We need a benchtop gas chromatograph for routine labs: one channel, a split/splitless inlet and a flame ionization detector. The customers are small quality-control and teaching labs who change columns themselves and don't have a service engineer down the hall. Plan on 1,500 a year. It's a mid-priced instrument, so cost matters, but not at the expense of gas-tightness or safety.

Bench space is tight. Keep it under 320 mm wide and 30 kg. There is 700 mm from the bench edge to the wall and a shelf 800 mm above the bench, and a column change has to be possible in that space. Both column ends must be in plain view and reachable while you work. No step of opening it should take more than 30 N, and it must stay where the hand leaves it. One accidental push must not open it, and heater and fan must stop as soon as it does open. It plugs into a normal 230 V, 10 A outlet, and IEC 61010-1 applies.

The column oven, inlet and detector must all run at 300 °C. The oven should climb at 30 °C a minute and cool itself between runs without anyone opening it. The inlet must hold 6 bar. Gas pressures and flows are set by the instrument, not by hand knobs. It has to take what labs already buy: columns wound in 127 mm coils, 6.3 x 78.5 mm glass liners, 11 mm septa, syringes with 42 mm needles, and 1/8 inch gas lines. Changing a liner must not mean disconnecting gas lines.

The designer's answer:

## What the bench and the column fix

The 127 mm coil sets the oven. With room for air round it, plus a fan and heater behind, the inside comes to about 209 wide, 151 deep and 203 mm high.

The cases that size things are:
- **Heat:** 300 °C, rising at 0.5 K/s. About 2 kg of steel sees the heat, so 2 × 500 J/kg K × 0.5 = 500 W goes into metal alone.
- **Pressure:** 6 bar in the inlet; I design for 6.9.
- **Access:** a column change under an 800 mm shelf, with both ends visible.

## Getting at both column ends

| Layout | Result |
|---|---|
| Front door, ports in the oven's roof | The fittings are done up overhead, inside a hot box 151 mm deep. Loses. |
| Plain lid, inlet and detector fixed on either side of the mouth | The column nuts end up under the deck, beside the mouth, where they can't be seen. Loses. |
| Lid that carries inlet, detector and column | Everything rises out of the oven together. The body stays 283 mm wide. Chosen. |

The lid hinges at the rear and opens 31.5°. That lifts the column basket about 50 mm clear of the deck. The nose then stands 718 mm above the bench, under the shelf. On the way up the basket passes the front edge of the mouth with about 10 mm to spare. It is 125 mm across its bars, so a 127 mm coil has 2 mm of slack; bars at 127 mm would leave it none.

The price is a heavy lid with gas and wiring in it. The gas ports sit within 20 mm of the hinge axis, so the supply lines hardly move. The wiring crosses in a slack loop.

## Balancing a heavy lid

I estimate the lid at 8 kg. A gas spring would serve, but its force follows absolute temperature: 30 K of warming adds 10%, or 2 Nm here, which friction would have to absorb. I use a steel coil spring under a follower, pressing on a round cam in the lid.

- Rate: 79,000 × 2.7⁴ / (8 × 21.8³ × 47) = 1.08 N/mm.
- Shut: 221 mm of squeeze gives 238 N, at 87 mm from the hinge: 20.7 Nm.
- Open: 173 mm gives 186 N, at 85 mm: 15.7 Nm.

The spring should outweigh the lid by about 1.8 Nm. Nylon friction washers on the right-hand stop pin add about 2.5 Nm, so the lid stays put. Two tie rods keep the spring captive, so it is squeezed on the bench and not inside the instrument.

A round nut on the left stop pin ends the working swing. Backed off four turns, it lets the lid go upright for service.

## Shut, sealed and dead when opened

Two sprung rockers hook two strikers under the nose, each released by its own side button with 4 mm of travel. Either latch alone holds the lid, so one push does nothing. The strikers are slotted to set the gasket, which goes from 11 to 8 mm, a 27% squeeze.

A finger on one striker works the lid switch. Its whole stroke is 4.6 mm at 500 mm from the hinge, so it lets go within about half a degree. That cuts the fan's power and drops a contactor that parts both poles of the oven heater.

## Heating and cooling the oven

The liner is 0.6 mm stainless, 1 mm at the back, to keep the heated mass down, in 25 mm of ceramic fibre board. Taking 0.1 W/m K, the loss at 300 °C is 0.1 × 0.21 m² × 280 / 0.025 ≈ 235 W. Board of 40 mm would save about 90 W but add 30 mm of width, reaching 318 mm over the buttons. I keep 25.

A 1,300 W ring heater surrounds a radial fan. A baffle, solid in front of the coil, keeps most of its glare off the column. Air goes in through holes at the fan's eye and returns round the edges. To cool, a small geared stepper opens two flaps. Room air enters near the eye and leaves through a duct at the rear.

The side panels stand 9.5 mm off the oven casing, with rows of slots for air.

## A tight inlet and a quiet detector

The inlet is a 7 mm bore round the 6.3 mm liner. An O-ring seals round the liner's top, and a gold-plated disc closes the bottom of the bore. At the thread root the wall is 1.04 mm: 0.69 × 7 / (2 × 1.04) = 2.3 MPa. The septum is squeezed from 3 to 2.4 mm. A 42 mm needle ends about 19 mm inside the liner.

The head's tubes run long before they are tied to anything. Once its nut is off, the head lifts over the 4.5 mm of liner that stands proud and swings aside with its gas lines on.

The detector's collector sits between PTFE rings. A thin neck in the block below slows heat on its way to them.

Six gas channels, each with a proportional valve and a pressure sensor, sit in two manifolds in the lid. Five have a restrictor to read flow; the split channel reads inlet pressure.

## Materials and processes at 1,500 a year

| Pieces | Material | Process | What it asks |
|---|---|---|---|
| Floor, bulkhead, lid frame | DX51D, 1–1.2 mm | punch, fold | tapped collars for threads |
| Side panels, lid shell | DC01, 1 mm | punch, fold, powder coat | masked threads |
| Deck, liner, baffle, fan, roof | 304, 0.6–1 mm | cut or punch, fold, weld | flat outlines, small bends |
| Detector cover | aluminium 3003 | spin, coat | open cone |
| Inlet shell and head, detector base, jet, collector | 316 | turn, drill | thread reliefs, stock drills |
| Manifolds, cam | aluminium 6061 | mill | straight bores |
| Fascia, nose | PC-ABS V0 | injection mould | 3 mm walls, draft |
| Keys, release buttons | ABS | injection mould | draft |
| Hinge bushes, follower | phosphor bronze | turn | reamed bores |
| Insulation | ceramic fibre board | rout or mill | plain outlines |

Sheet work needs no press tools at this volume. The fascia earns a mould because it carries key guides, bosses and button forks in one piece.

Bought: motors, heaters, 200 W supply, relay, contactor, valves, sensors, display, fittings, gasket and O-rings.

## Order of assembly

1. Feet, supply, relay, contactor and main board go on the floor.
2. The front is built with its latches and keys, then fitted.
3. The oven is built aside and lowered in.
4. The caged counterbalance goes in, then the rear panel, then the sides with their hinge brackets.
5. The lid is built aside. Its gas unions are tightened before its shell goes on.
6. The lid is hinged, its stops fitted and its harness plugged in. Leak and earth tests follow.

## Check against the brief

Three changes called for below are not yet in the model: it lacks the catch that holds the lid between 31.5° and upright, the spring's help over that swing, and a cure for the detector's hot PTFE.

| Target | Verdict |
|---|---|
| Width under 320 mm | Met: 288 over the buttons |
| Under 30 kg | Met: 25 kg |
| 700 mm to the wall, 800 mm shelf | Met for column changes: 613 deep and 718 high, lid open |
| Column ends in view and reach | Met once the insulating cups over the column nuts are off: both ends rise with the lid |
| No more than 30 N to open, stays put | To be tested up to 31.5°; about 20 N expected on each button and 8 N on the lid. Not met from there to upright, where the lid drops if let go; lifting it there takes 30.4 N, just over the limit |
| One push must not open it | Met: two latches |
| Heater and fan stop on opening | Heater met: both its poles part within about 0.5°. Fan not shown: it loses power there too, but how long it runs on is to be tested, and it may need a brake |
| 230 V, 10 A | Met: 1,500 W, 6.5 A |
| IEC 61010-1 | To be tested, above all panel temperature |
| 300 °C throughout | To be tested; inlet O-rings are rated for 327 °C |
| 30 °C/min | To be tested; 1,300 W against 735 W plus what the board soaks up |
| Cools itself | Met: motor-driven flaps; time to be tested |
| Inlet holds 6 bar | To be tested; designed for 6.9 |
| Gas set by the instrument | Met: six valves under closed control |
| Columns, liners, septa, needles, gas lines | Met by size; the basket leaves a 127 mm coil 2 mm of slack, which is to be tested on bought coils |
| Liner change with lines connected | Met |
| Mid-priced | Not costed; parts, tooling and labour have to be priced at 1,500 a year before release |

Trade-offs I accept, all but the falling lid and the hot PTFE:
- Upright for service, the lid reaches about 870 mm high and needs about 725 mm of depth, so the instrument must come out from under the shelf. The spring no longer helps there. The stop nut, run in again, locks the lid upright, but on the way 15.7 − 1.8 = 13.9 Nm of lid hangs on 2.5 Nm of friction and can fall on someone's hands. That I don't accept: before release, a catch must be added that holds the lid wherever it is let go between 31.5° and upright. Two things have to be worked out: how it can add next to no drag, as lifting already takes 13.9 + 2.5 = 16.4 Nm, or 30.4 N at 0.54 m, and how it lets the lid down again without dropping it. As lifting already takes over 30 N, the spring must also be made to go on helping past 31.5°. The catch's strength, and the lifting force at the nose, are to be tested.
- Friction beats the spring's excess by only about 0.7 Nm, so lid mass and washers need checking on the first units.
- Pressing the lid shut takes an estimated 65 N at the end, because of the gasket.
- With the detector at 350 °C the PTFE seat is estimated at up to 260 °C, which leaves no margin, and the cut-out opens only at 400 °C. This stays open: the rings and the collector contact's PTFE insulation must become ceramic, or the top setting and the cut-out must both come down.

design.py (build123d, millimetres) builds the pieces and their assembly, and ends with product, the parts list, where each made piece names the folder of its shop programs. Its other words: bodies: what moves as one, the first standing still; joins: how the copies of a body hold; joints: a tree, each at 0 in the pose drawn; stops: copies that meet at the end of a range; followers: pushed along until they touch; springs: their two ends; order: each copy with the way it comes from, and how far; show: about six seconds of the product at work; yearly: how many are made in a year; spec: the ratings, loads, sizes and flows of such a product; harnesses: wires and cables with their ends, holds and runs, cut to length. Part 1 of 4:

FILE: design.py
"""Top-opening benchtop gas chromatograph with split/splitless inlet and flame ionization detector.

Housing pieces are drawn where they sit, those of the lid with the lid shut; LID swings them open.
"""
from collections import namedtuple
from functools import cache
from math import cos, degrees, hypot, radians, sin, tan

from build123d import *


X, Y, Z = Vector(1, 0, 0), Vector(0, 1, 0), Vector(0, 0, 1)
CUT, SIDES = Mode.SUBTRACT, (1, -1)

# ---- Housing
HALF, DEEP, BOTTOM, TOP = 141.5, 495, 16, 365
T, T_FRAME, T_LINER, BOARD, PCB = 1, 1.2, 0.6, 25, 1.6  # sheets, insulation, circuit boards
INSIDE, FLOOR, BULKHEAD = HALF - T, BOTTOM + T_FRAME, 3
COLLAR = {2: 0.8, 2.5: 1, 3: 1.1, 4: 1.2}  # height of tapped collars
CLEAR = {2: 2.4, 2.5: 2.9, 3: 3.4, 4: 4.5}
SLOT, SLOT_PITCH, SLOT_COUNT, SLOT_FIRST = (16, 2.5), 8, 42, 12
NOTCH_Y, NOTCH_Z = 350, 327
FEET = [(s * 124, y) for s in SIDES for y in (52, 412)]
PANEL_FRONT_SCREWS, PANEL_FLOOR_SCREW = [(9.5, 359), (12, 117), (9.5, 22)], (114, 25)
REAR_SCREWS, REAR_TOP = [(s * 132, z) for s in SIDES for z in (45, 300)], 316
REAR_FOOT_SCREWS = [(s * 90, 26) for s in SIDES]

# ---- Hinge and counterbalance
HINGE_Y, HINGE_Z, OPEN = 499, 328, 31.5
OVERTRAVEL, UPRIGHT = 0.25, 90  # degrees past shut, so that the latches always catch, and from shut for service
LID = Pos(0, HINGE_Y, HINGE_Z) * Rot(X=-OPEN) * Pos(0, -HINGE_Y, -HINGE_Z)
GUARD_T, GUARD_R, SPACER_T, LUG = 3, 162, 0.8, 8
GUARD_X = INSIDE - SPACER_T - GUARD_T
EAR_X = GUARD_X - 1
GUARD_SCREWS = [(423, 316), (480, 316)]
STOP_R, STOP_ANGLE, STOP_D = 138, 21, 5
STOP_NOSE, STOP_TURNS, EAR_R = 11, 4, 154  # so many turns draw the stop nut's nose out of the ear
BUSH_D, TIGHT = 10, 0.04  # TIGHT: interference of press fits
CAM_X, CAM_T, CAM_Y, CAM_Z, CAM_R = -92, 12, 412, 308, 28
CAM_SCREWS, STAY_Y, STAY_Z = [(396, 334), (428, 334)], 426, 300
CAM_HOLES = [(STAY_Y, STAY_Z), (401, 290)]
POST_X, POST_SEAT, POST_TOP = CAM_X - CAM_T / 2, 41, 202
POST_SCREWS = [(POST_X + s * 11, CAM_Y + t * 37) for s in SIDES for t in SIDES]
FOLLOWER_TOP, FOLLOWER_H = (LID * Pos(0, CAM_Y, CAM_Z)).position.Z - CAM_R, 70
ROD_D, ROD_L = 12, 130
GUIDE_Z, GUIDE_SCREWS = 270, [(POST_X + s * 8, 255) for s in SIDES]
TIE_RODS = [(POST_X, CAM_Y + s * 18) for s in SIDES]  # they keep the lift spring captive
FOLLOWER_RISE = GUIDE_Z - 2 - (FOLLOWER_TOP - FOLLOWER_H + 8)  # until its flange meets the guide
SPRING_SCREW = CAM_Y, 25  # takes the spring's thrust from the floor into the left panel
LIFT_SPRING = dict(wire=2.7, outer=24.5, active_coils=47, free_length=390, fitted_length=FOLLOWER_TOP - FOLLOWER_H - POST_SEAT)

# ---- Fascia, nose and keys
WALL, DRAFT, PAST = 3, 1, 20  # PAST: how far a shell's room runs on past an open rim
CORNER_Y, CREASE_X, CREASE_Y, CROWN_Y = -39, 81, -27, -35
CONSOLE_Y, CONSOLE_Z, CONSOLE_TILT, CONSOLE_R, CONSOLE_L = -35.5, 339, 15, 480, 84
WINDOW_Z, LENS, BEZEL_H = 314, (93, 29), 1.5
KEY_BOARD_Y, KEY_BOARD_Z, KEY_BOARD, KEY_BACK = -22, 299, (184, 76), -27
KEY_TRAVEL, KEY_PLAY = 0.4, 0.35  # the play keeps a key from resting pressed
SMALL_KEY, LARGE_KEY, START_KEY = (7.8, 7.8, 12.5), (13, 13, 17), (18, 9.5, 27.5)  # wide, high, long
KEYS = {SMALL_KEY: [(-72, 314), (72, 321), (79, 307)], LARGE_KEY: [(-84.5, 289), (84.5, 289)], START_KEY: [(0, 279)]}
KEY_PLACES = [p for places in KEYS.values() for p in places]
LAMPS = [(s * 25, 279.5) for s in SIDES]
KEY_BOSSES = [(s * x, z) for x, z in ((58, 330), (68, 271)) for s in SIDES] + [(0, 266)]
FASCIA_BOSSES, FASCIA_FEET = [(s * 120, z) for s in SIDES for z in (300, 160)], [(s * 105, 26) for s in SIDES]
LID_RIM, LID_TOP, NOSE_FLOOR = 369, 456, 375
NOSE_BOSSES = [(s * x, 388) for s in SIDES for x in (58, 122)]

# ---- Latches
LATCH_X, LATCH_Z, LATCH_ARM, PUSH_ARM = 99, 344, 14, 10
LATCH_SWING, LATCH_END, HOOK = 24, 28, 2  # degrees at the button's stop and at the slots' ends; the hook's reach past the pin
RELEASE = PUSH_ARM * sin(radians(LATCH_SWING))
BUTTON_X, BUTTON_Y, BUTTON_Z, BUTTON_D = HALF - WALL - 0.3, -16, 334.5, 16
ANCHOR_X, ANCHOR_SCREWS, SPRING_Y = 48, [(s * x, 355) for s in SIDES for x in (72.5, 58)], 12
LATCH_SPRING = dict(wire=0.7, outer=5, active_coils=45, free_length=41, fitted_length=LATCH_X - 2 - ANCHOR_X - T)
HUB_D, HUB_L = 8, 17  # the rocker's hub is long, as the button pushes far ahead of it
STRIKER_SCREWS, STRIKER_DOWELS = [(85.5, 373), (99.5, 373)], [(74, 374), (113, 374)]
FINGER_X, FINGER_Z, SWITCH_STROKE = 81.5, 331, 4.6
SWITCH_SCREWS, KEY_LEAD = [(FINGER_X - 6 + s * 4.75, 321) for s in SIDES], (40, 287)

# ---- Oven
DECK, DECK_END, MOUTH_X, MOUTH_Y = 364, 243, 104, (52, 163)
LINER_X, LINER_Y, LINER_Z = 105, (51, 204), 159  # outside
CASE_X, CASE_Y, CASE_Z = LINER_X + BOARD, (LINER_Y[0] - BOARD, LINER_Y[1] + BOARD), LINER_Z - BOARD  # inside
MOTOR_WALL = CASE_Y[1] + T
OVEN_FEET = [(s * 123, y) for s in SIDES for y in (90, 205)] + [(s * 45, MOTOR_WALL + 8) for s in SIDES]
DECK_SCREWS = [(60, 355), (195, 355)]
FAN_Z, FAN_R, FAN_Y, BAFFLE_Y = 266, 60, 193, 151
BAFFLE_POSTS = [(s * 80, FAN_Z + t * 33) for s in SIDES for t in SIDES]
HEATER_R, SENSOR, SENSOR_L = 75, (85, 177), 100  # the probe passes the baffle, far from the coil, and reads the column's air
HEATER_LEGS = [(s * HEATER_R, FAN_Z) for s in SIDES]
MOTOR_STUDS = [(36 * cos(radians(a)), FAN_Z + 36 * sin(radians(a))) for a in (90, 210, 330)]
MOTOR_GAP = 10  # air between the motor and the warm wall
MOTOR_Y = MOTOR_WALL + MOTOR_GAP
VENT_X, VENT_Z, VENT, ROUTED = 45, 183, (50, 30), 3.5
INTAKE, INTAKE_D, INTAKE_DEEP = (22, 235), 38, 12  # behind the fan's eye
TRAY_X, TRAY_Z = (2, 75), (163, 255)
EXHAUST_L, INTAKE_L = BOARD, BOARD - INTAKE_DEEP  # sleeves through the insulation
FLAP_Y, FLAP_Z, FLAP_AF, STEPPER_X = MOTOR_WALL + 12, 211, 8, 100
FLAP_SCREWS = [s * VENT_X + t * 18 for s in SIDES for t in SIDES]
DUCT_X, DUCT_Z = (-VENT_X - 36, -VENT_X + 36), (159, 224)  # outside
SHIELD_X, SHIELD_Z = DUCT_X[1] + 17, DUCT_Z[1] + 16
DUCT_SCREWS, FLAP_STOP = [(305, 216), (465, 216)], (275, FLAP_Z - 9.5)

# ---- Lid
ROOF, LID_END = 372, 490
FRAME = ROOF + T + BOARD + T_FRAME
SHELL_SCREWS = [(y, 405) for y in (48, 171, 284, 429)]
ROOF_SCREWS = [(0, 10), (-132, 10), (132, 10), (-131, 200), (131, 200)]
ZONE_X, ZONE_Y, MOUNT = 74, 108, FRAME + BOARD + T
ZONES = [(-ZONE_X, ZONE_Y), (ZONE_X, ZONE_Y)]  # inlet, detector
NUT_RECESS, FLANGE_T = 5.5, 1.5
FLANGE_STUDS = [(22 * cos(radians(a)), 22 * sin(radians(a))) for a in (30, 150, 270)]
HATCH_Y, HATCH = 125, (90, 118)  # the opening over the inlet and the first bends of its tubes
COWL_R, COWL_TOP_R, COWL_RIM_R, COWL_H = 48, 19, 62, 44  # the detector's cover
COVER_SCREWS = [(-ZONE_X, HATCH_Y + s * 66) for s in SIDES] + [(ZONE_X, ZONE_Y + s * 56) for s in SIDES]
COWL_VENTS = [(12 * cos(radians(a)), 12 * sin(radians(a))) for a in range(0, 360, 45)]
CUP_SCREWS = [(-ZONE_X + s * 20, ZONE_Y + s * 29) for s in SIDES]
BASKET_R, BASKET_Y, BASKET_Z, BAR_D, HANGER_X, HOOK_R = 60, (80, 126), 267.06, 1.5, 19, 3.2  # 125 across the bars, for a 127 coil
BAND_R, BAND_W = BASKET_R + 1 - T_LINER / 2, BASKET_Y[1] - BASKET_Y[0] - 1.9  # flush with the outside of the rim wires
HANGER_SCREWS = [(s * (HANGER_X + HOOK_R), 105) for s in SIDES]
KINK_Z, KINK_L, KINK_ANGLE = 319.6, 9.7, 40  # the hanger's hooks, under the basket's rear rim
BOX_X, BOX_Y, BOX_Z, BOX_SEAM = (-29, 125), (261, 485), 317, 358
BOX_CORNERS, BOX_MID = (-19, 115), 48
LID_STUD, LID_LEAD = (55, 286), (48, 398)
MANIFOLDS, MANIFOLD_Z, MANIFOLD, CHANNELS = (13, 83), 319.5, (66, 45, 22), (-22, 0, 22)
MANIFOLD_Y = BOX_Y[1] - T
VALVE_Y, GAUGE_Y, OUTLET_Y, PORT_Z, OUTLET_Z = -15, -33, -50, 13.5, 4.5  # from the manifold's rear lower edge
MANIFOLD_SEATS = [(VALVE_Y, 17.2, 2), (VALVE_Y, 8, 12), (VALVE_Y, 4, 17), (GAUGE_Y, 13.2, 2), (GAUGE_Y, 4, 17)]  # y, diameter, depth
PORTS, MANIFOLD_TOP = [m + c for m in MANIFOLDS for c in CHANNELS], MANIFOLD_Z + MANIFOLD[2]
VALVES, VALVE_LIFT, VALVE_SEAT = [(x, MANIFOLD_Y + VALVE_Y, MANIFOLD_TOP) for x in PORTS], 0.6, -10.5
KEEPER_Y = -24
KEEPER_SCREWS = [(m + s * 11, MANIFOLD_Y + KEEPER_Y) for m in MANIFOLDS for s in SIDES]
# Risers bring the gas joints up through the board, to unions that spanners reach above the frame
RISERS, RISER_Z, RISER_L, UNION_L, SWAGE = [(x, MANIFOLD_Y + OUTLET_Y) for x in PORTS], MANIFOLD_Z + 14, 68, 26, 6.5
UNION_Z = RISER_Z + RISER_L - SWAGE
TRAP_D, TRAP_L, TRAP_Y, TRAP_Z = 16, 70, 195, FRAME + 9  # keeps the split flow's vapour from sensor and valve
TRAP_SCREW = PORTS[2] - 14, TRAP_Y + TRAP_L / 2
GASES = ["carrier", "purge", "split", "hydrogen", "air", "makeup"]
# Each flow is read from the pressure across its restrictor; the split channel has none, and reads the inlet's pressure
RESTRICTORS = {"carrier": "500 ml/min of helium at 1 bar", "purge": "3 ml/min of helium at 0.2 bar", "hydrogen": "35 ml/min of hydrogen at 1.5 bar",
               "air": "400 ml/min of air at 2.5 bar", "makeup": "30 ml/min of helium at 2 bar"}
LID_BOARD_Y, LID_BOARD_Z, LID_BOARD = 389, 375, (138, 180)
LID_PLUGS = {"J2": (-45, -80), "J3": (25, -80), "J4": (54, -76)}
LID_BOARD_POSTS = [(BOX_MID + s * 62, y) for s in SIDES for y in (340, 405)]
FRAME_WINDOW = (-18, 114), (285, 445)

# ---- Electrics in the base
SUPPLY, SUPPLY_SIZE = (-12, 308), (215, 115, 30)
SUPPLY_SCREWS = [(SUPPLY[0] + s * 75, SUPPLY[1] + t * 25) for s in SIDES for t in SIDES]
TERMINAL_X, TERMINAL_Z = 85, FLOOR + SUPPLY_SIZE[2] + 8
MAIN_BOARD_AT, MAIN_BOARD = (-10, 438, 38), (116, 110)
MAIN_PLUGS = {"J1": (38, -42), "J2": (41.96, 0), "J3": (10, -46), "J4": (-22, -46), "J5": (48, 16), "J6": (38, 32), "J7": (0, MAIN_BOARD[1] / 2 - 9.12)}
SERIAL_HOLES = [(s * 12.5, MAIN_PLUGS["J7"][1]) for s in SIDES]  # DE-9 socket
MAIN_POSTS = [(MAIN_BOARD_AT[0] + s * 53, MAIN_BOARD_AT[1] + t * 49) for s in SIDES for t in SIDES]
RELAY, EARTH_STUDS, MAINS_INLET, COOLER = (80, 415), [(126, 395), (75, 468), (-95, 238)], (85, 120), (80, 235)
OVEN_STUD = -40, 70  # earths the oven
LUG_Z = FLOOR + 0.5  # earth lugs lie on toothed washers
RELAY_STUDS = [(RELAY[0], RELAY[1] + s * 24) for s in SIDES]
CONTACTOR, CONTACTOR_H = (120, 452), 36  # parts both poles of the oven heater when the lid opens
CONTACTOR_STUDS = [(CONTACTOR[0], CONTACTOR[1] + s * 30) for s in SIDES]
INLET_SCREWS = [(MAINS_INLET[0] + s * 20, MAINS_INLET[1]) for s in SIDES]
COOLER_SCREWS = [(COOLER[0] + s * 35.75, COOLER[1] + t * 35.75) for s in SIDES for t in SIDES]

# ---- Turned pieces: steps from the foot upward, and holes from below and from above
Step = namedtuple("Step", "d length pitch", defaults=[0])
Hole = namedtuple("Hole", "d depth point pitch", defaults=[180, 0])
Turned = namedtuple("Turned", "steps below above flats", defaults=[(), (), 0])
UNF10 = 4.83, 0.794  # 10-32 column nut thread
SHELL = Turned([(10, 35, 0.75), (10, 24 + FLANGE_T), (18, 9 - FLANGE_T), (22, 6, 1)], [], [(7, 77, 140), (9.3, 2.3)])  # for a 6.3 x 78.5 liner
HEAD = Turned([(19, 3), (16, 12), (14.6, 2), (16, 4.5, 1), (14.6, 1.5)], [(2, 23, 140), (7, 5.5), (13.2, 1.2)], [(11.2, 1.5)])  # for an 11 mm septum
HEAD_NUT = Turned([(31.2, 10.5)], [(16.4, 15, 140), (21, 8), (22, 6.3, 180, 1)], flats=27)
SEPTUM_NUT = Turned([(22, 11.5)], [(15, 7.5), (16, 5.9, 180, 1)], [(1, 5, 140), (6, 0, 90)], 19)
BASE_SEAL = Turned([(3.8, 2), (9, 2)], [(3, 0, 60), (0.8, 5, 140)])
BASE_NUT = Turned([(10, 4.2, 0.75), (8.8, 1.3), (16.2, 13)], [(4.05, 13, 140), (UNF10[0], 8.5, 180, UNF10[1])], [(9.25, 8), (10, 6.8, 180, 0.75)], 14)
COLUMN_NUT = Turned([(7.4, 3.5), (3.7, 1.4), (UNF10[0], 6.6, UNF10[1])], [], [(1.2, 12.5, 140)], 6.35)
DETECTOR_BASE = Turned([(10, 55, 0.75), (10, 24 + FLANGE_T), (26, 16 - FLANGE_T), (18.6, 1.8), (20, 4.5, 1)], [(4.2, 49, 140)], [(12, 11.3), (4.2, 53.3, 140), (5, 19.5, 180, 0.8)])
JET = Turned([(5, 5.5, 0.8), (3.9, 1.5), (7, 4), (2.5, 12)], [(3.4, 0, 60), (1.6, 18.5, 140)], [(0.5, 5.2, 140)], 6)
COLLECTOR_BLOCK = Turned([(26, 10), (11, 2), (26, 9.5), (22.6, 1.8), (24, 6.7, 1)], [(10, 33, 140), (19, 8.8), (20, 7.3, 180, 1)], [(16, 17)])  # its neck keeps the base's heat from the insulators
INSULATOR = Turned([(15.8, 3)], [(7.1, 5.5, 140)])
COLLECTOR = Turned([(7, 6), (13, 2.5), (7, 9.5)], [(5, 20, 140)])
CASTLE = Turned([(15.8, 9), (20, 2), (15.8, 20.5)], [], [(9, 34, 140)])
COLLECTOR_NUT = Turned([(28, 10.5)], [(16.2, 15, 140), (23, 8), (24, 6.3, 180, 1)])
DETECTOR_CUP = Turned([(36, 35)], [(9.25, 11, 140), (10, 8, 180, 0.75)], [(32, 29)])
FAN_HUB = Turned([(16, 37)], [(6, 40, 140)])
ROCKER_PIVOT = Turned([(5.94, HUB_L + 0.4), (9, 1.6)], [(2.5, 9, 140), (3, 7, 180, 0.5)])
ROCKER_HUB = Turned([(HUB_D + TIGHT, 3), (10, HUB_L - 3)], [(6, HUB_L + 3, 140)])
STOP_NUT = Turned([(STOP_NOSE, 2.8), (18, 4)], [(4.2, 11, 140), (STOP_D, 9, 180, 0.8)])
HINGE_PIN = Turned([(11.6, 3), (7.92, 4.2), (6, 1), (4.7, 1.5), (6, 8.5, 1)], flats=10)
HINGE_BUSH = Turned([(12, 0.9), (BUSH_D + TIGHT, 3)], [(8, 6, 140)])
FOLLOWER = Turned([(25, 8), (16, FOLLOWER_H - 8)], [(ROD_D - TIGHT, 14, 140)])
INLET_FOOT, DETECTOR_FOOT = MOUNT - 59, MOUNT - 79
HEAD_Z, BLOCK_Z = MOUNT + 15, MOUNT + 16
# Side ports (direction, height) of the inlet and the detector, and the 1/16 inch tubes from them
CARRIER, PURGE, SPLIT = (-X, HEAD_Z + 11.4), (Y, HEAD_Z + 13.4), (X, MOUNT + 5)
HYDROGEN, AIR, MAKEUP = (-X, MOUNT + 3.5), (Y, MOUNT + 13), (X, MOUNT + 3.5)
TUBE_Z = MOUNT + 9  # the head's tubes run this low, and so can lift with it
PROBES, PROBE_END = {"heater": (-9.5, 0, 6.35, 6.4), "sensor": (9.5, 4, 3, 3.1), "cut-out": (9.5, -4, 4, 4.1)}, 26  # x, z, diameter and bore in the heater block
TUBE_D, TUBE_WALL, TUBE_R, SOCKET = 1.6, 0.3, 5, 3
CONTACT_Z, IGNITER_Z, HEATER_Z = BLOCK_Z + 17.25, BLOCK_Z + 46, FRAME + BOARD / 2


# ---- Features, which work on the piece that is being built
def at(point, way=Z, across=None):
    return Location(Plane(origin=point, x_dir=across, z_dir=way))


def on_x(x, points):
    return [(x, y, z) for y, z in points]


def on_y(y, points):
    return [(x, y, z) for x, z in points]


def on_z(z, points):
    return [(x, y, z) for x, y in points]


def about(middle, size):
    return middle - size / 2, middle + size / 2


def round_hinge(radius, angle):
    """(y, z) ahead of the hinge, so many degrees above it."""
    return HINGE_Y - radius * cos(radians(angle)), HINGE_Z + radius * sin(radians(angle))


def block(x, y, z, mode=Mode.ADD):
    low, size = [min(v) for v in (x, y, z)], [abs(v[1] - v[0]) for v in (x, y, z)]
    add(Solid.make_box(*size, Plane(low)), mode=mode)


def rods(d, way, length, points=((0, 0, 0),), mode=Mode.ADD):
    add([Solid.make_cylinder(d / 2, length, Plane(p, z_dir=way)) for p in points], mode=mode)


def drill(d, way, depth, points=((0, 0, 0),)):
    rods(d, way, depth, points, CUT)


def collars(size, way, points, t=T):
    """Tapped collars, drawn out of the sheet along way from points on its far face."""
    rods(size + t, way, t + COLLAR[size], points)
    drill(size, way, t + COLLAR[size], points)


def outline(*corners):
    """A sketch from corners (u, v) or (u, v, radius)."""
    radii = [c[2] if len(c) > 2 else 0 for c in corners]
    with BuildSketch() as sketch:
        Polygon(*[c[:2] for c in corners], align=None)
        for corner, radius in zip(corners, radii):
            if radius:
                fillet(sketch.vertices().sort_by_distance(corner[:2])[0], radius)
    face = sketch.face()
    return face if face.normal_at().Z > 0 else -face


def rounded(wide, high, radius):
    return outline(*[(u * wide / 2, v * high / 2, radius) for u, v in ((1, 1), (-1, 1), (-1, -1), (1, -1))])


def flange(corner, out, up, width, leg, t=T):
    """A right-angle bend of radius t and its leg. corner: the middle of the outer edge, as if it were sharp."""
    with BuildSketch(Plane(corner, x_dir=out, z_dir=out.cross(up))) as section:
        with Locations((-2 * t, 2 * t)):
            Circle(2 * t)
            Circle(t, mode=CUT)
            Rectangle(2 * t, 2 * t, align=(Align.MIN, Align.MAX), mode=Mode.INTERSECT)
        with Locations((0, 2 * t)):
            Rectangle(t, leg - 2 * t, align=(Align.MAX, Align.MIN))
    extrude(section.sketch, width / 2, both=True)


def slots(x, points):
    """Upright vent slots through a side wall."""
    with BuildSketch(Plane.YZ.offset(x)) as sketch:
        with Locations(*points):
            SlotOverall(*SLOT, rotation=90)
    extrude(sketch.sketch, 2 * T, both=True, mode=CUT)


def slot_row(z):
    return [(SLOT_FIRST + k * SLOT_PITCH, z) for k in range(SLOT_COUNT)]


def end_break(step):
    """The chamfer on an end: down to the root where a thread starts."""
    return max(0.2, 0.6 * Step(*step).pitch)


def turned(piece):
    """The steps revolved, with broken end edges, less the holes."""
    corners, z = [], 0
    for step in piece.steps:
        corners += [(step[0] / 2, z), (step[0] / 2, z := z + step[1])]
    ((r0, _), *middle, (r1, _)), c0, c1 = corners, end_break(piece.steps[0]), end_break(piece.steps[-1])
    with BuildPart() as part:
        with BuildSketch(Plane.XZ):
            Polygon((0, 0), (r0 - c0, 0), (r0, c0), *dict.fromkeys(middle), (r1, z - c1), (r1 - c1, z), (0, z), align=None)
        revolve(axis=Axis.Z)
        if piece.flats:
            with BuildSketch():
                RegularPolygon(piece.flats / 2, 6, major_radius=False)
            extrude(amount=z, mode=Mode.INTERSECT)
        for start, way, holes in ((0, Z, piece.below), (z, -Z, piece.above)):
            for hole in (Hole(*h) for h in holes):
                if hole.depth:
                    drill(hole.d, way, hole.depth, [(0, 0, start)])
                if hole.point < 180:
                    add(Solid.make_cone(hole.d / 2, 0, hole.d / 2 / tan(radians(hole.point / 2)), Plane(Z * start + way * hole.depth, z_dir=way)), mode=CUT)
    return part.part


def side_port(foot, port, radius):
    """A socket for a gas tube, and its passage to the axis."""
    way, z = port
    mouth = Z * (z - foot) + way * radius
    drill(TUBE_D + 0.05, -way, SOCKET, [mouth])
    drill(1, -way, radius - 0.5, [mouth])


def bent(path, d, wall=0):
    """Wire or tube along a path."""
    with BuildPart() as part:
        with BuildSketch(Plane(path @ 0, z_dir=path % 0)):
            Circle(d / 2)
            if wall:
                Circle(d / 2 - wall, mode=CUT)
        sweep(path=path)
    return part.part


def sleeve(outer, inner, length):
    with BuildPart() as part:
        rods(outer, Z, length)
        drill(inner, Z, length)
    return part.part


# ---- Chassis
def make_floor():
    t = T_FRAME
    with BuildPart() as part:
        block((-INSIDE + 2 * t, INSIDE - 2 * t), (BULKHEAD + T + 2 * t, DEEP - 2 * t), (BOTTOM, FLOOR))
        flange((0, BULKHEAD + T, BOTTOM), -Y, Z, 250, 17, t)
        flange((0, DEEP, BOTTOM), Y, Z, 240, 17, t)
        for s in SIDES:
            for y in (130, 385):
                flange((s * INSIDE, y, BOTTOM), s * X, Z, 200, 17, t)
            collars(2.5, -s * X, on_x(s * INSIDE, [PANEL_FLOOR_SCREW]), t)
        collars(2.5, X, on_x(-INSIDE, [SPRING_SCREW]), t)
        collars(4, Z, on_z(BOTTOM, FEET), t)
        collars(3, -Y, on_y(DEEP, REAR_FOOT_SCREWS), t)
        drill(4, Y, t, on_y(BULKHEAD + T, FASCIA_FEET))
        drill(CLEAR[3], Z, t, on_z(BOTTOM, OVEN_FEET))
        drill(CLEAR[4], Z, t, on_z(BOTTOM, SUPPLY_SCREWS + POST_SCREWS))
        drill(4.2, Z, t, on_z(BOTTOM, MAIN_POSTS))
        drill(4, Z, t, on_z(BOTTOM, RELAY_STUDS + EARTH_STUDS + CONTACTOR_STUDS))
    return part.part


def make_side_panel(s):
    """Right (1) or left (-1); only the right one has the vent patch."""
    lip_end = NOTCH_Y - 12
    with BuildPart() as part:
        with BuildSketch(Plane.YZ.offset(s * INSIDE)):
            add(outline((0.3, BOTTOM), (DEEP - 2, BOTTOM), (DEEP - 2, NOTCH_Z, 4), (NOTCH_Y, NOTCH_Z, 10), (NOTCH_Y, TOP - 2, 5), (0.3, TOP - 2)))
        extrude(amount=s * T)
        flange((s * HALF, (lip_end + 2) / 2, TOP), Z, -s * X, lip_end - 2, 8)
        flange((s * HALF, DEEP, 177), Y, -s * X, 280, 16)
        slots(s * HALF, slot_row(346))
        if s > 0:
            slots(HALF, [(245 + i * 8.5, 33 + k * 19.2) for i in range(4) for k in range(6)])
        drill(CLEAR[2.5], s * X, T, on_x(s * INSIDE, PANEL_FRONT_SCREWS + [PANEL_FLOOR_SCREW] + [SPRING_SCREW] * (s < 0)))
        drill(CLEAR[4], s * X, T, on_x(s * INSIDE, GUARD_SCREWS))
        collars(3, -Y, on_y(DEEP, [p for p in REAR_SCREWS if p[0] * s > 0]))
    return part.part


def make_bulkhead():
    with BuildPart() as part:
        block((-INSIDE + 2, INSIDE - 2), (BULKHEAD, BULKHEAD + T), (BOTTOM, DECK))
        for s in SIDES:
            flange((s * INSIDE, BULKHEAD, 190), s * X, Y, 346, 14)
            collars(2.5, -s * X, on_x(s * INSIDE, PANEL_FRONT_SCREWS))
            with BuildSketch(Plane.XZ.offset(-BULKHEAD - T)):  # the slots' ends stop the rocker
                for upright, arm in ((90, LATCH_ARM), (270, PUSH_ARM)):
                    slack = degrees(0.3 / arm)
                    SlotArc(Edge.make_circle(arm, Plane((s * LATCH_X, LATCH_Z)), *sorted((upright - s * slack, upright - s * (LATCH_END - slack)))), 4.6)
            extrude(amount=T, mode=CUT)
        drill(CLEAR[3], Y, T, on_y(BULKHEAD, ANCHOR_SCREWS + [(s * LATCH_X, LATCH_Z) for s in SIDES]))
        drill(4, Y, T, on_y(BULKHEAD, FASCIA_BOSSES + FASCIA_FEET))
        drill(22, Y, T, on_y(BULKHEAD, [KEY_LEAD]))
        collars(2, Y, on_y(BULKHEAD, SWITCH_SCREWS))
    return part.part


def make_rear_panel():
    """Its tongue closes the gap under the lid beside the gas ports."""
    with BuildPart() as part:
        with BuildSketch(Plane.XZ.offset(-DEEP - T)):
            add(outline((-138.5, BOTTOM), (138.5, BOTTOM), (138.5, REAR_TOP), (-24, REAR_TOP), (-24, HINGE_Z + 5), (-112, HINGE_Z + 5), (-112, REAR_TOP), (-138.5, REAR_TOP)))
            with Locations(COOLER):
                with GridLocations(7, 22, 9, 3):
                    SlotOverall(19, 4, rotation=90, mode=CUT)
            with Locations((-VENT_X, sum(DUCT_Z) / 2)):
                with GridLocations(7, 29, 9, 2):
                    SlotOverall(26, 4, rotation=90, mode=CUT)
            with Locations(MAINS_INLET):
                Rectangle(28, 48, mode=CUT)
            with Locations((MAIN_BOARD_AT[0], MAIN_BOARD_AT[2] + 8)):
                Rectangle(33, 15, mode=CUT)
        extrude(amount=T)
        drill(CLEAR[3], Y, T, on_y(DEEP, REAR_SCREWS + REAR_FOOT_SCREWS))
        drill(CLEAR[4], Y, T, on_y(DEEP, COOLER_SCREWS + GUIDE_SCREWS))
        collars(3, -Y, on_y(DEEP + T, INLET_SCREWS))
    return part.part


# ---- Fascia and nose
def front_body(wall, low, high):
    """Two wings and a crown in plan, set in by wall, and running on behind the seam."""
    lean = -CORNER_Y * tan(radians(DRAFT / 2))
    with BuildPart() as part:
        with BuildSketch(Plane.XY.offset(low)) as plan:
            with BuildLine():
                for s in SIDES:
                    Polyline((s * CREASE_X, CREASE_Y), (s * (HALF - lean), CORNER_Y - 1), (s * (HALF + lean), -CORNER_Y), (0, -CORNER_Y))
                ThreePointArc((-CREASE_X, CREASE_Y), (0, CROWN_Y), (CREASE_X, CREASE_Y))
            make_face()
            fillet(plan.vertices().group_by(Axis.Y)[0], 5)
            if wall:
                offset(amount=-wall, kind=Kind.INTERSECTION)
        extrude(amount=high - low)
    return part.part


def drafted(low, high, mode):
    """The slice between two heights at the seam, which narrows toward the front."""
    lean = 70 * tan(radians(DRAFT / 2))
    return extrude(Plane.YZ * outline((0, low), (0, high), (-70, high - lean), (-70, low + lean)), HALF + 5, both=True, mode=mode)


def console(profile):
    """A side profile (y, z) swung about the console's leaning axis."""
    lean = radians(CONSOLE_TILT)
    axis = Axis((0, CONSOLE_Y + CONSOLE_R * cos(lean), CONSOLE_Z - CONSOLE_R * sin(lean)), (0, sin(lean), cos(lean)))
    return Solid.revolve((Plane.YZ * profile).rotate(axis, -16.2), 32.4, axis)


def on_console(down, out=0):
    """(y, z) so far down the console's middle line, and so far proud of it."""
    lean = radians(CONSOLE_TILT)
    return CONSOLE_Y - down * sin(lean) - out * cos(lean), CONSOLE_Z - down * cos(lean) + out * sin(lean)


def console_skin(front_view, low=0):
    """What lies on the console within an outline, as thick as the bezel."""
    skin = console(outline(on_console(0, low), on_console(60, low), on_console(60, BEZEL_H), on_console(0, BEZEL_H)))
    return (skin & Solid.extrude(Plane.XZ * front_view, -70 * Y)).solid()


def pane(more):
    return Pos(0, WINDOW_Z) * rounded(LENS[0] + more, LENS[1] + more, 1)


def fascia_body(wall, past=0):
    with BuildPart() as part:
        add(front_body(wall, BOTTOM - past, TOP + past))
        scoop_low, scoop_high = Vector(0, CROWN_Y - 30.3, 178), Vector(0, CROWN_Y - 84.5, 262)
        add(loft([Face(Wire.make_circle(r + wall, Plane(p))) for r, p in ((30, scoop_low), (89, scoop_high))], mode=Mode.PRIVATE), mode=CUT)
        arch = Plane((0, CREASE_Y + 2 + wall, BOTTOM), z_dir=(0, -cos(radians(8)), -sin(radians(8))))
        add(Solid.make_cone(49 + wall / 3, 76 + wall / 3, 16, arch), mode=CUT)
        add(console(outline((-15, CONSOLE_Z + 12 - wall), (*on_console(wall / 2, -wall), 4), (*on_console(CONSOLE_L - wall, -wall), 10 - wall), (-15, 245 + wall))))
    return part.part


def stadium(wide, high):
    with BuildSketch() as sketch:
        Circle(wide / 2) if wide == high else SlotOverall(wide, high)
    return sketch.face()


def forward(y, place, shape, length, mode=Mode.ADD, taper=DRAFT / 2):
    """A shape at (x, z) drawn toward the front from y."""
    return extrude(at((place[0], y, place[1]), -Y, X) * shape, length, taper=taper, mode=mode)


def fascia_openings():
    """Key holes, lamp holes and the display's window."""
    holes = [forward(KEY_BACK, p, stadium(w + 0.5, h + 0.5), 32, Mode.PRIVATE) for (w, h, _), places in KEYS.items() for p in places]
    holes += [forward(-44, p, Face.make_rect(5.3, 3.3), 12, Mode.PRIVATE) for p in LAMPS]
    return holes + [forward(-30, (0, 0), pane(-4), 24, Mode.PRIVATE)]


def bosses(y, points, d, screw, free, skin):
    """Bosses from y to the front wall. The core pin is stepped: the tapping screw passes freely for a way, then bites."""
    for p in points:
        add(forward(y, p, stadium(d, d), 60, Mode.PRIVATE, -DRAFT / 2) & skin[0])
        add(forward(y - free, p, stadium(0.82 * screw, 0.82 * screw), 30, Mode.PRIVATE) & skin[1], mode=CUT)
        if free:
            forward(y, p, stadium(screw + 0.9, screw + 0.9), free, CUT)


def make_fascia():
    room, half_wall = fascia_body(WALL, PAST), fascia_body(WALL / 2)
    with BuildPart() as part:
        add(fascia_body(0))
        drafted(BOTTOM, TOP, Mode.INTERSECT)
        add(room, mode=CUT)
        add(console_skin(outline((-67, 293.5, 2), (67, 293.5, 2), (58, 335, 2), (-58, 335, 2)) - pane(0), -1))
        for (wide, high, _), places in KEYS.items():  # guide tubes
            for p in places:
                add(forward(KEY_BACK - 1.5 - KEY_PLAY, p, stadium(wide + 3.6, high + 3.6), 32, Mode.PRIVATE, -DRAFT / 2) & half_wall)
        for s in SIDES:  # forks for the buttons' stems
            add(forward(BUTTON_Y + 7, (s * 112, BUTTON_Z), Face.make_rect(1.8, 13), 32, Mode.PRIVATE, -DRAFT / 2) & half_wall)
            extrude(Plane.YZ.offset(s * 112) * outline((BUTTON_Y + 8, BUTTON_Z - 2.5), (BUTTON_Y + 8, BUTTON_Z + 2.5), (BUTTON_Y - 2.3, BUTTON_Z + 2.3, 2), (BUTTON_Y - 2.3, BUTTON_Z - 2.3, 2)), 3, both=True, mode=CUT)
            drill(BUTTON_D + 0.5, s * X, 10, [(s * 135, BUTTON_Y, BUTTON_Z)])
        bosses(BULKHEAD, FASCIA_BOSSES + FASCIA_FEET, 7, 3.5, 21, (half_wall, room))
        bosses(KEY_BOARD_Y, KEY_BOSSES[:2], 6, 2.9, 0, (half_wall, room))
        bosses(KEY_BOARD_Y, KEY_BOSSES[2:], 6.4, 2.9, 13, (half_wall, room))
        block(about(0, 8), (CREASE_Y + 2, CREASE_Y + 2 + WALL), (BOTTOM, BOTTOM + 0.5))  # land for the gate
        add(fascia_openings(), mode=CUT)
    return part.part


def make_lens():
    return console_skin(pane(-0.3))


def nose_windows():
    return [extrude(Pos(s * 30, -14.5, NOSE_FLOOR - 30) * Face.make_rect(37, 14.5), 34, taper=DRAFT, mode=Mode.PRIVATE) for s in SIDES]


def striker_notches():
    return [forward(1, (s * 94, NOSE_FLOOR), Face.make_rect(51, 10), 12, Mode.PRIVATE, DRAFT) for s in SIDES]


def nose_room():
    """The hollows above and below the nose's floor."""
    lean = 70 * tan(radians(DRAFT / 2))
    with BuildPart() as room:
        add(front_body(WALL, LID_RIM - PAST, LID_TOP))
        drafted(LID_RIM - PAST + 1, LID_TOP - WALL, Mode.INTERSECT)
        floor = outline((1, NOSE_FLOOR + 0.3), (1, NOSE_FLOOR + 2.5), (-69, NOSE_FLOOR + 2.5 + lean), (-69, NOSE_FLOOR + 0.3 - lean))
        extrude(Plane.YZ * floor, HALF, both=True, mode=CUT)
    return room.part


def make_nose():
    with BuildPart() as part:
        add(front_body(0, LID_RIM, LID_TOP))
        drafted(LID_RIM, LID_TOP, Mode.INTERSECT)
        add([*nose_room().solids(), *nose_windows(), *striker_notches()], mode=CUT)
        bosses(0, NOSE_BOSSES, 7, 3.5, 15, [front_body(wall, LID_RIM, LID_TOP) for wall in (WALL / 2, WALL)])
    return part.part


def make_key(wide, high, length):
    """Cored from behind, with a web that presses the switch."""
    with BuildPart() as part:
        extrude(stadium(wide, high), length, taper=DRAFT / 2)
        fillet(part.edges().group_by(Axis.Z)[-1], 1.8)
        extrude(stadium(wide + 3, high + 3), 1.5)
        with BuildSketch():
            add(stadium(wide - 2.8, high - 2.8))
            Rectangle(1.2, high, mode=CUT)
        extrude(amount=length - 2, taper=DRAFT / 2, mode=CUT)
    return part.part


def make_button():
    """z = 0 is the face of the flange that rests on the fascia."""
    stem, tip = BUTTON_X - LATCH_X - 2, 1.8
    with BuildPart() as part:
        with BuildSketch(Plane.XZ):
            add(outline((0, -stem), (tip, -stem), (2.2, 3.6), (6.2, 3.3), (6.4, -1.5), (9.5, -1.5), (9.5, 0), (BUTTON_D / 2, 0), (BUTTON_D / 2 - 0.1, 5, 1.2), (4, 5.8, 8), (0, 5.8)))
        revolve(axis=Axis.Z)
    return part.part


def make_light_pipe():
    with BuildPart() as part:
        block(about(0, 5), (0, 27.2), about(0, 3))
    return part.part


def circuit_board(size, holes, more=()):
    with BuildPart() as part:
        with BuildSketch():
            RectangleRounded(*size, 2)
        extrude(amount=PCB)
        for d, points in ((3.2, holes), *more):
            drill(d, Z, PCB, on_z(0, points))
    return part.part


def make_key_board():
    return circuit_board(KEY_BOARD, [(x, z - KEY_BOARD_Z) for x, z in KEY_BOSSES])


def make_main_board():
    return circuit_board(MAIN_BOARD, [(x - MAIN_BOARD_AT[0], y - MAIN_BOARD_AT[1]) for x, y in MAIN_POSTS] + SERIAL_HOLES)


def make_lid_board():  # with holes for the risers and over the keepers' screws
    posts, risers, screws = ([(x - BOX_MID, y - LID_BOARD_Y) for x, y in points] for points in (LID_BOARD_POSTS, RISERS, KEEPER_SCREWS))
    return circuit_board(LID_BOARD, posts, [(11, risers), (7, screws)])


# ---- Latches
def make_rocker():
    with BuildPart() as part:
        with BuildSketch():
            add(outline((LATCH_ARM + 4.3, -4, 3.9), (LATCH_ARM + 4.3, 4, 3.9), (0, 7, 8), (-PUSH_ARM - 4.3, 4, 3.9), (-PUSH_ARM - 4.3, -4, 3.9), (0, -7, 8)))
        extrude(amount=3)
        drill(HUB_D, Z, 3)
        drill(4 - TIGHT, Z, 3, [(LATCH_ARM, 0, 0), (-PUSH_ARM, 0, 0)])
    return part.part


def make_spring_anchor():
    with BuildPart() as part:
        block((2, 31), about(0, 14), (0, T))
        flange((0, 0, 0), -X, Z, 14, 13)
        collars(3, Z, [(x - ANCHOR_X, 0, 0) for x, _ in ANCHOR_SCREWS if x > 0])
        drill(2, X, T, [(0, s * 3, SPRING_Y - BULKHEAD - T) for s in SIDES])
    return part.part


def make_button_stop():
    """Ends the button's stroke, so that a hard push doesn't reach the rocker; its slot guides the stem."""
    t, stem = 2, BULKHEAD - BUTTON_Y
    with BuildPart() as part:
        block((-22, -2 * t), about(0, 26), (0, t))
        flange((0, 0, 0), X, Z, 26, stem + 11, t)
        extrude(at((0, 0, stem + 10), -X, Z) * stadium(25, 5), t, mode=CUT)
    return part.part


def make_striker():
    """Its hook falls away with the latch pin's path, its ramp pushes the pin aside, and its finger works the lid switch."""
    seat = LATCH_Z + LATCH_ARM - 2.1
    with BuildPart() as part:
        with BuildSketch():
            add(outline((69.5, 379, 1), (69.5, 369, 2), (77, 348, 5), (FINGER_X - 2.5, FINGER_Z, 1), (FINGER_X + 2.5, FINGER_Z, 1), (FINGER_X + 2.5, 343, 2), (95, 343, 1),
                        (LATCH_X + HOOK, seat - 3, 2), (LATCH_X + HOOK, seat - 0.2, 0.3), (LATCH_X, seat), (LATCH_X - 3.2, seat, 1), (LATCH_X - 3.2, seat + 7, 2),
                        (108.5, seat + 7, 2), (108.5, 352, 2), (118, 352, 6), (118, 379, 1)))
            for size, points in ((4, STRIKER_SCREWS), (2.5, STRIKER_DOWELS)):  # slots, to set the gasket's squeeze
                with Locations(*points):
                    SlotOverall(CLEAR[size] + 1.8, CLEAR[size], rotation=90, mode=CUT)
        extrude(amount=2)
    return part.part


# ---- Oven
def oven_passages(y, depth, vents=SIDES, more=-2 * T):
    """What passes through the oven's back: fan shaft, heater legs, sensor, intake vent (1) and exhaust vent (-1)."""
    drill(9, Y, depth, [(0, y, FAN_Z)])
    drill(6.5, Y, depth, on_y(y, HEATER_LEGS + [SENSOR]))
    for s in vents:
        extrude(at((s * VENT_X, y, VENT_Z), Y, X) * rounded(VENT[0] + more, VENT[1] + more, ROUTED), depth, mode=CUT)


def make_deck():
    with BuildPart() as part:
        block(about(0, 2 * CASE_X), (BULKHEAD + T, DECK_END - 2), (DECK - T, DECK))
        flange((0, DECK_END, DECK), Y, -Z, 2 * CASE_X - 4, 8)
        for s in SIDES:
            flange((s * (CASE_X + 2), 130, DECK), s * X, -Z, 210, 15)
            drill(CLEAR[3], -s * X, T, on_x(s * (CASE_X + 2), DECK_SCREWS))
        with BuildSketch(Plane.XY.offset(DECK)):
            with Locations((0, sum(MOUTH_Y) / 2)):
                RectangleRounded(2 * MOUTH_X, MOUTH_Y[1] - MOUTH_Y[0], 2)
            with Locations((-103, 215)):
                Circle(2.5)
        extrude(amount=-T, mode=CUT)
    return part.part


def make_oven_wall():
    t, (front, back), high = T_LINER, LINER_Y, DECK - T - LINER_Z - T_LINER
    with BuildPart() as part:
        block(about(0, 2 * LINER_X - 4 * t), (front, front + t), (LINER_Z + t, DECK - T))
        for s in SIDES:
            flange((s * LINER_X, front, DECK - T - high / 2), s * X, Y, high, back - T - front, t)
    return part.part


def make_oven_floor():
    with BuildPart() as part:
        block(about(0, 2 * LINER_X), (LINER_Y[0], LINER_Y[1] - T), (LINER_Z, LINER_Z + T_LINER))
    return part.part


def make_oven_back():
    with BuildPart() as part:
        block(about(0, 2 * LINER_X), (LINER_Y[1] - T, LINER_Y[1]), (LINER_Z, DECK - T))
        oven_passages(LINER_Y[1] - T, T, [-1])
        drill(INTAKE_D, -Y, T, on_y(LINER_Y[1], [INTAKE]))
        drill(7.1, -Y, T, on_y(LINER_Y[1], BAFFLE_POSTS))
    return part.part


def make_baffle():
    """Open at the fan's eye and in the corners, whole in front of the heater."""
    pitch, half, top = 8.4, 94, 354
    grid = [((i + k % 2 / 2) * pitch, top - 8 - k * pitch * cos(radians(30))) for i in range(-11, 11) for k in range(23)]
    holes = [(x, z) for x, z in grid if abs(x) < 85 and not 50 < hypot(x, z - FAN_Z) < 91 and all(hypot(x - u, z - v) > 9 for u, v in BAFFLE_POSTS)]
    cell = RegularPolygon(3.4, 6, major_radius=False, rotation=30).wire()
    honeycomb = Face(outline((-half, 170), (half, 170), (half, top - 2), (-half, top - 2)).outer_wire(), [Pos(p) * cell for p in holes])
    with BuildPart() as part:
        extrude(Plane.XZ.offset(-BAFFLE_Y - T) * honeycomb, T)
        flange((0, BAFFLE_Y, top), Z, Y, 2 * half, 8)
        drill(CLEAR[4], Y, T, on_y(BAFFLE_Y, BAFFLE_POSTS))
        drill(4, Y, T, on_y(BAFFLE_Y, [SENSOR]))
    return part.part


def make_casing():
    front, back = CASE_Y
    with BuildPart() as part:
        block(about(0, 2 * CASE_X - 2), (front - T, front), (CASE_Z - 4, DECK - 2.5))
        for s in SIDES:
            outer = s * (CASE_X + T)
            flange((outer, front - T, (CASE_Z - 4 + DECK - 2.5) / 2), s * X, Y, DECK - 2.5 - CASE_Z + 4, back - front + T)
            with BuildSketch(Plane.YZ.offset(outer)):
                add(outline((70, FLOOR + 2), (back, FLOOR + 2), (back, CASE_Z - 4), (40, CASE_Z - 4)))
            extrude(amount=-s * T)
            flange((outer, 148, FLOOR), -Z, -s * X, 150, 15)
            collars(3, -s * X, on_x(outer, DECK_SCREWS))
        collars(3, Z, on_z(FLOOR, OVEN_FEET[:4]))
    return part.part


def make_casing_floor():
    with BuildPart() as part:
        with BuildSketch(Plane.XY.offset(CASE_Z - T)):
            add(outline((-CASE_X, CASE_Y[0], 2), (CASE_X, CASE_Y[0], 2), (CASE_X, CASE_Y[1]), (-CASE_X, CASE_Y[1])))
        extrude(amount=T)
    return part.part


def make_motor_wall():
    edge, low, high = CASE_X + T, CASE_Z - 4, DECK - 2.5
    with BuildPart() as part:
        with BuildSketch(Plane.XZ.offset(-MOTOR_WALL)):
            add(outline((-62, FLOOR + 2), (62, FLOOR + 2), (62, low), (edge, low), (edge, high), (-edge, high), (-edge, low), (-62, low)))
        extrude(amount=T)
        flange((0, CASE_Y[1], FLOOR), -Z, Y, 120, 16)
        collars(3, Z, on_z(FLOOR, OVEN_FEET[4:]))
        oven_passages(CASE_Y[1], T)
        drill(8.7, Y, T, on_y(CASE_Y[1], [SENSOR]))
        drill(4, Y, T, on_y(CASE_Y[1], MOTOR_STUDS + [OVEN_STUD]))
    return part.part


def make_floor_insulation():
    with BuildPart() as part:
        block(about(0, 2 * LINER_X), LINER_Y, (CASE_Z, LINER_Z))
    return part.part


def make_front_insulation():
    with BuildPart() as part:
        block(about(0, 2 * LINER_X), (CASE_Y[0], LINER_Y[0]), (CASE_Z, DECK - T))
    return part.part


def intake_pocket(more=6):
    return at((sum(TRAY_X) / 2, LINER_Y[1], sum(TRAY_Z) / 2), Y, X) * rounded(TRAY_X[1] - TRAY_X[0] + more, TRAY_Z[1] - TRAY_Z[0] + more, 11)


def make_intake_tray():
    """Leads room air from the intake vent up to the fan's eye, where the pressure is lowest."""
    t, (left, right), (low, high), back = T_LINER, TRAY_X, TRAY_Z, LINER_Y[1] + INTAKE_DEEP
    with BuildPart() as part:
        block((left + 2 * t, right - 2 * t), (back - t, back), (low + 2 * t, high - 2 * t))
        for x, z, s in ((left, low, -1), (right, high, 1)):
            flange((x, back, (low + high) / 2), s * X, -Y, high - low - 3, INTAKE_DEEP, t)
            flange(((left + right) / 2, back, z), s * Z, -Y, right - left - 3, INTAKE_DEEP, t)
        extrude(at((VENT_X, back, VENT_Z), -Y, X) * rounded(VENT[0] - 2 * T, VENT[1] - 2 * T, ROUTED), t, mode=CUT)
    return part.part


def make_vent_sleeve(length):  # keeps the draught off the fibre
    with BuildPart() as part:
        with BuildSketch():
            RectangleRounded(*VENT, ROUTED)
            offset(amount=-T, mode=CUT)
        extrude(amount=length)
    return part.part


def make_back_insulation():
    with BuildPart() as part:
        block(about(0, 2 * LINER_X), (LINER_Y[1], CASE_Y[1]), (CASE_Z, DECK - T))
        oven_passages(LINER_Y[1], BOARD, more=0)
        extrude(intake_pocket(), INTAKE_DEEP, mode=CUT)
    return part.part


def make_side_insulation():  # notched for the deck's screws
    with BuildPart() as part:
        block((0, BOARD), (CASE_Y[0] + 1, CASE_Y[1]), (CASE_Z, DECK - T))
        for y, z in DECK_SCREWS:
            extrude(at((0, y, z + 8), X, Y) * rounded(9, 25, ROUTED), BOARD, mode=CUT)
    return part.part


def make_fan():  # six paddles
    with BuildPart() as arm:
        block((0, FAN_R), (-16, 0), (0, T))
        flange((FAN_R - 12, 2, 0), Y, Z, 24, 20)
    with BuildPart() as part:
        rods(48, Z, T)
        with PolarLocations(0, 6):
            add(arm.part)
        drill(6.2, Z, T)
    return part.part


def make_fan_hub():
    with BuildPart() as part:
        add(turned(FAN_HUB))
        drill(4, X, 8, [(0, 0, 33)])
    return part.part


def make_duct():
    (left, right), (low, high), length = DUCT_X, DUCT_Z, DEEP - 0.5 - MOTOR_WALL
    with BuildPart() as part:
        block((left + 2, right - 2), (MOTOR_WALL, DEEP - 0.5), (low, low + T))
        for x, out in ((left, -X), (right, X)):
            flange((x, MOTOR_WALL + length / 2, low), out, Z, length, high - 1 - low)
            collars(3, -out, on_x(x, DUCT_SCREWS))
        collars(3, X, on_x(left, [FLAP_STOP]))
        drill(4.3, X, T, [(left, FLAP_Y, FLAP_Z)])
        drill(10, -X, T, [(right, FLAP_Y, FLAP_Z)])
    return part.part


def make_duct_cover():
    (left, right), high = DUCT_X, DUCT_Z[1] + 0.2
    with BuildPart() as part:
        block((left + 1, right - 1), (MOTOR_WALL + 0.3, DEEP - 0.5), (high - T, high))
        for x, out in ((left - T, -X), (right + T, X)):
            flange((x, 385, high), out, -Z, 190, 14)
            drill(CLEAR[3], -out, T, on_x(x, DUCT_SCREWS))
    return part.part

def make_heat_shield():
    """Holds the wires off the hot exhaust duct."""
    front, low = 315, 165
    with BuildPart() as part:
        block((SHIELD_X - T, SHIELD_X), (front, DEEP - 2), (low, SHIELD_Z - 2))
        flange((SHIELD_X, (front + DEEP - 2) / 2, SHIELD_Z), Z, -X, DEEP - 2 - front, 78)
        flange((SHIELD_X - T, DEEP, low + 34), Y, X, 68, 18)
        flange((SHIELD_X - 42, DEEP, SHIELD_Z - T), Y, Z, 72, 18)
        for point, up, _ in SHIELD_TIES:
            drill(4.8, -up, T, [point])
    return part.part


def make_flap():  # about the shaft's axis
    reach, under = FLAP_Y - MOTOR_WALL, -FLAP_AF / 2
    with BuildPart() as part:
        block(about(0, VENT[0] + 8), (2 - reach, 6), (under - T, under))
        flange((0, -reach, under), -Y, -Z, VENT[0] + 8, 43)
        collars(3, -Z, [(x - VENT_X, 0, under) for x in FLAP_SCREWS[:2]])
    return part.part


FLAP_SHAFT, JOURNAL_SEAT = (DUCT_X[0] + 2, STEPPER_X - 4), 3.98  # for a 4 m6 pin


def make_flap_shaft():
    left, right = FLAP_SHAFT
    with BuildPart() as part:
        with BuildSketch(Plane.YZ.offset(left)):
            RegularPolygon(FLAP_AF / 2, 6, major_radius=False)
        extrude(amount=right - left)
        drill(JOURNAL_SEAT, X, 8, [(left, 0, 0)])
        drill(3.05, -X, 12, [(right, 0, 0)])
        drill(3, Z, FLAP_AF, [(right - 5, 0, -FLAP_AF / 2)])
        drill(CLEAR[3], Z, FLAP_AF, [(x, 0, -FLAP_AF / 2) for x in FLAP_SCREWS])
    return part.part


def make_stepper_bracket():
    with BuildPart() as part:
        block((STEPPER_X - 16, STEPPER_X - 1), (MOTOR_WALL, MOTOR_WALL + T), about(FLAP_Z, 40))
        flange((STEPPER_X + T, MOTOR_WALL, FLAP_Z), X, Y, 40, 23)
        drill(11, X, T, [(STEPPER_X, FLAP_Y, FLAP_Z)])
        collars(3, -X, [(STEPPER_X + T, FLAP_Y, FLAP_Z + s * 14) for s in SIDES])
    return part.part


# ---- Hinge and counterbalance
def make_guard():
    """The hinge bracket. Its arc closes the gap beside the lid against fingers."""
    with BuildPart() as part:
        with BuildSketch():
            add(outline((330, 304), (491, 304, 2), (491, HINGE_Z - LUG, 2), (HINGE_Y + LUG, HINGE_Z - LUG, 7.5), (HINGE_Y + LUG, HINGE_Z + LUG - 1, 7), (410, 395, 10), (388, 424, 4), (330, 424)))
            with Locations((HINGE_Y, HINGE_Z)):
                Circle(GUARD_R, mode=Mode.INTERSECT)
            fillet(vertices().group_by(Axis.Y)[-1].sort_by(Axis.X)[0], 6)
        extrude(amount=GUARD_T)
        drill(BUSH_D, Z, GUARD_T, [(HINGE_Y, HINGE_Z, 0)])
        drill(STOP_D, Z, GUARD_T, on_z(0, [round_hinge(STOP_R, STOP_ANGLE)]))
        drill(4, Z, GUARD_T, on_z(0, GUARD_SCREWS))
    return part.part


def make_hinge_spacer():
    with BuildPart() as part:
        with BuildSketch():
            add(outline((400, 305, 2), (490, 305, 2), (490, 325, 2), (400, 325, 2)))
        extrude(amount=SPACER_T)
        drill(CLEAR[4], Z, SPACER_T, on_z(0, GUARD_SCREWS))
    return part.part


def make_cam():
    (front, back), top = about(CAM_Y, 2 * CAM_R), 343
    with BuildPart() as part:
        with BuildSketch():
            add(outline((front, CAM_Z), (back, CAM_Z), (back, top, 4), (front, top, 4)))
            with Locations((CAM_Y, CAM_Z)):
                Circle(CAM_R)
        extrude(amount=CAM_T)
        drill(CLEAR[4], Z, CAM_T, on_z(0, CAM_SCREWS))
        drill(4.2, Z, CAM_T, on_z(0, CAM_HOLES))
    return part.part


def stay_path():
    under = BOX_Z - 2
    return FilletPolyline((CAM_X - CAM_T + 1, STAY_Y, STAY_Z), (CAM_X + 25, STAY_Y, STAY_Z), (85, STAY_Y, under), (BOX_X[1] - 6, STAY_Y, under), radius=12).wire()


def make_cam_stay():
    return bent(stay_path(), 4)


def make_post_bracket():
    t = 2
    with BuildPart() as part:
        block(about(POST_X, 38), about(CAM_Y, 56 - 4 * t), (POST_SEAT - t, POST_SEAT))
        for s in SIDES:
            flange((POST_X, CAM_Y + s * 28, POST_SEAT), s * Y, -Z, 38, POST_SEAT - FLOOR - 2 * t, t)
            flange((POST_X, CAM_Y + s * (28 - t), FLOOR), -Z, s * Y, 38, 19, t)
        drill(16.2, -Z, t, [(POST_X, CAM_Y, POST_SEAT)])
        drill(CLEAR[4], -Z, t, on_z(POST_SEAT, TIE_RODS))
        drill(4, Z, t, on_z(FLOOR, POST_SCREWS))
    return part.part


def make_post():
    return sleeve(16, 12.4, POST_TOP - POST_SEAT + 8)
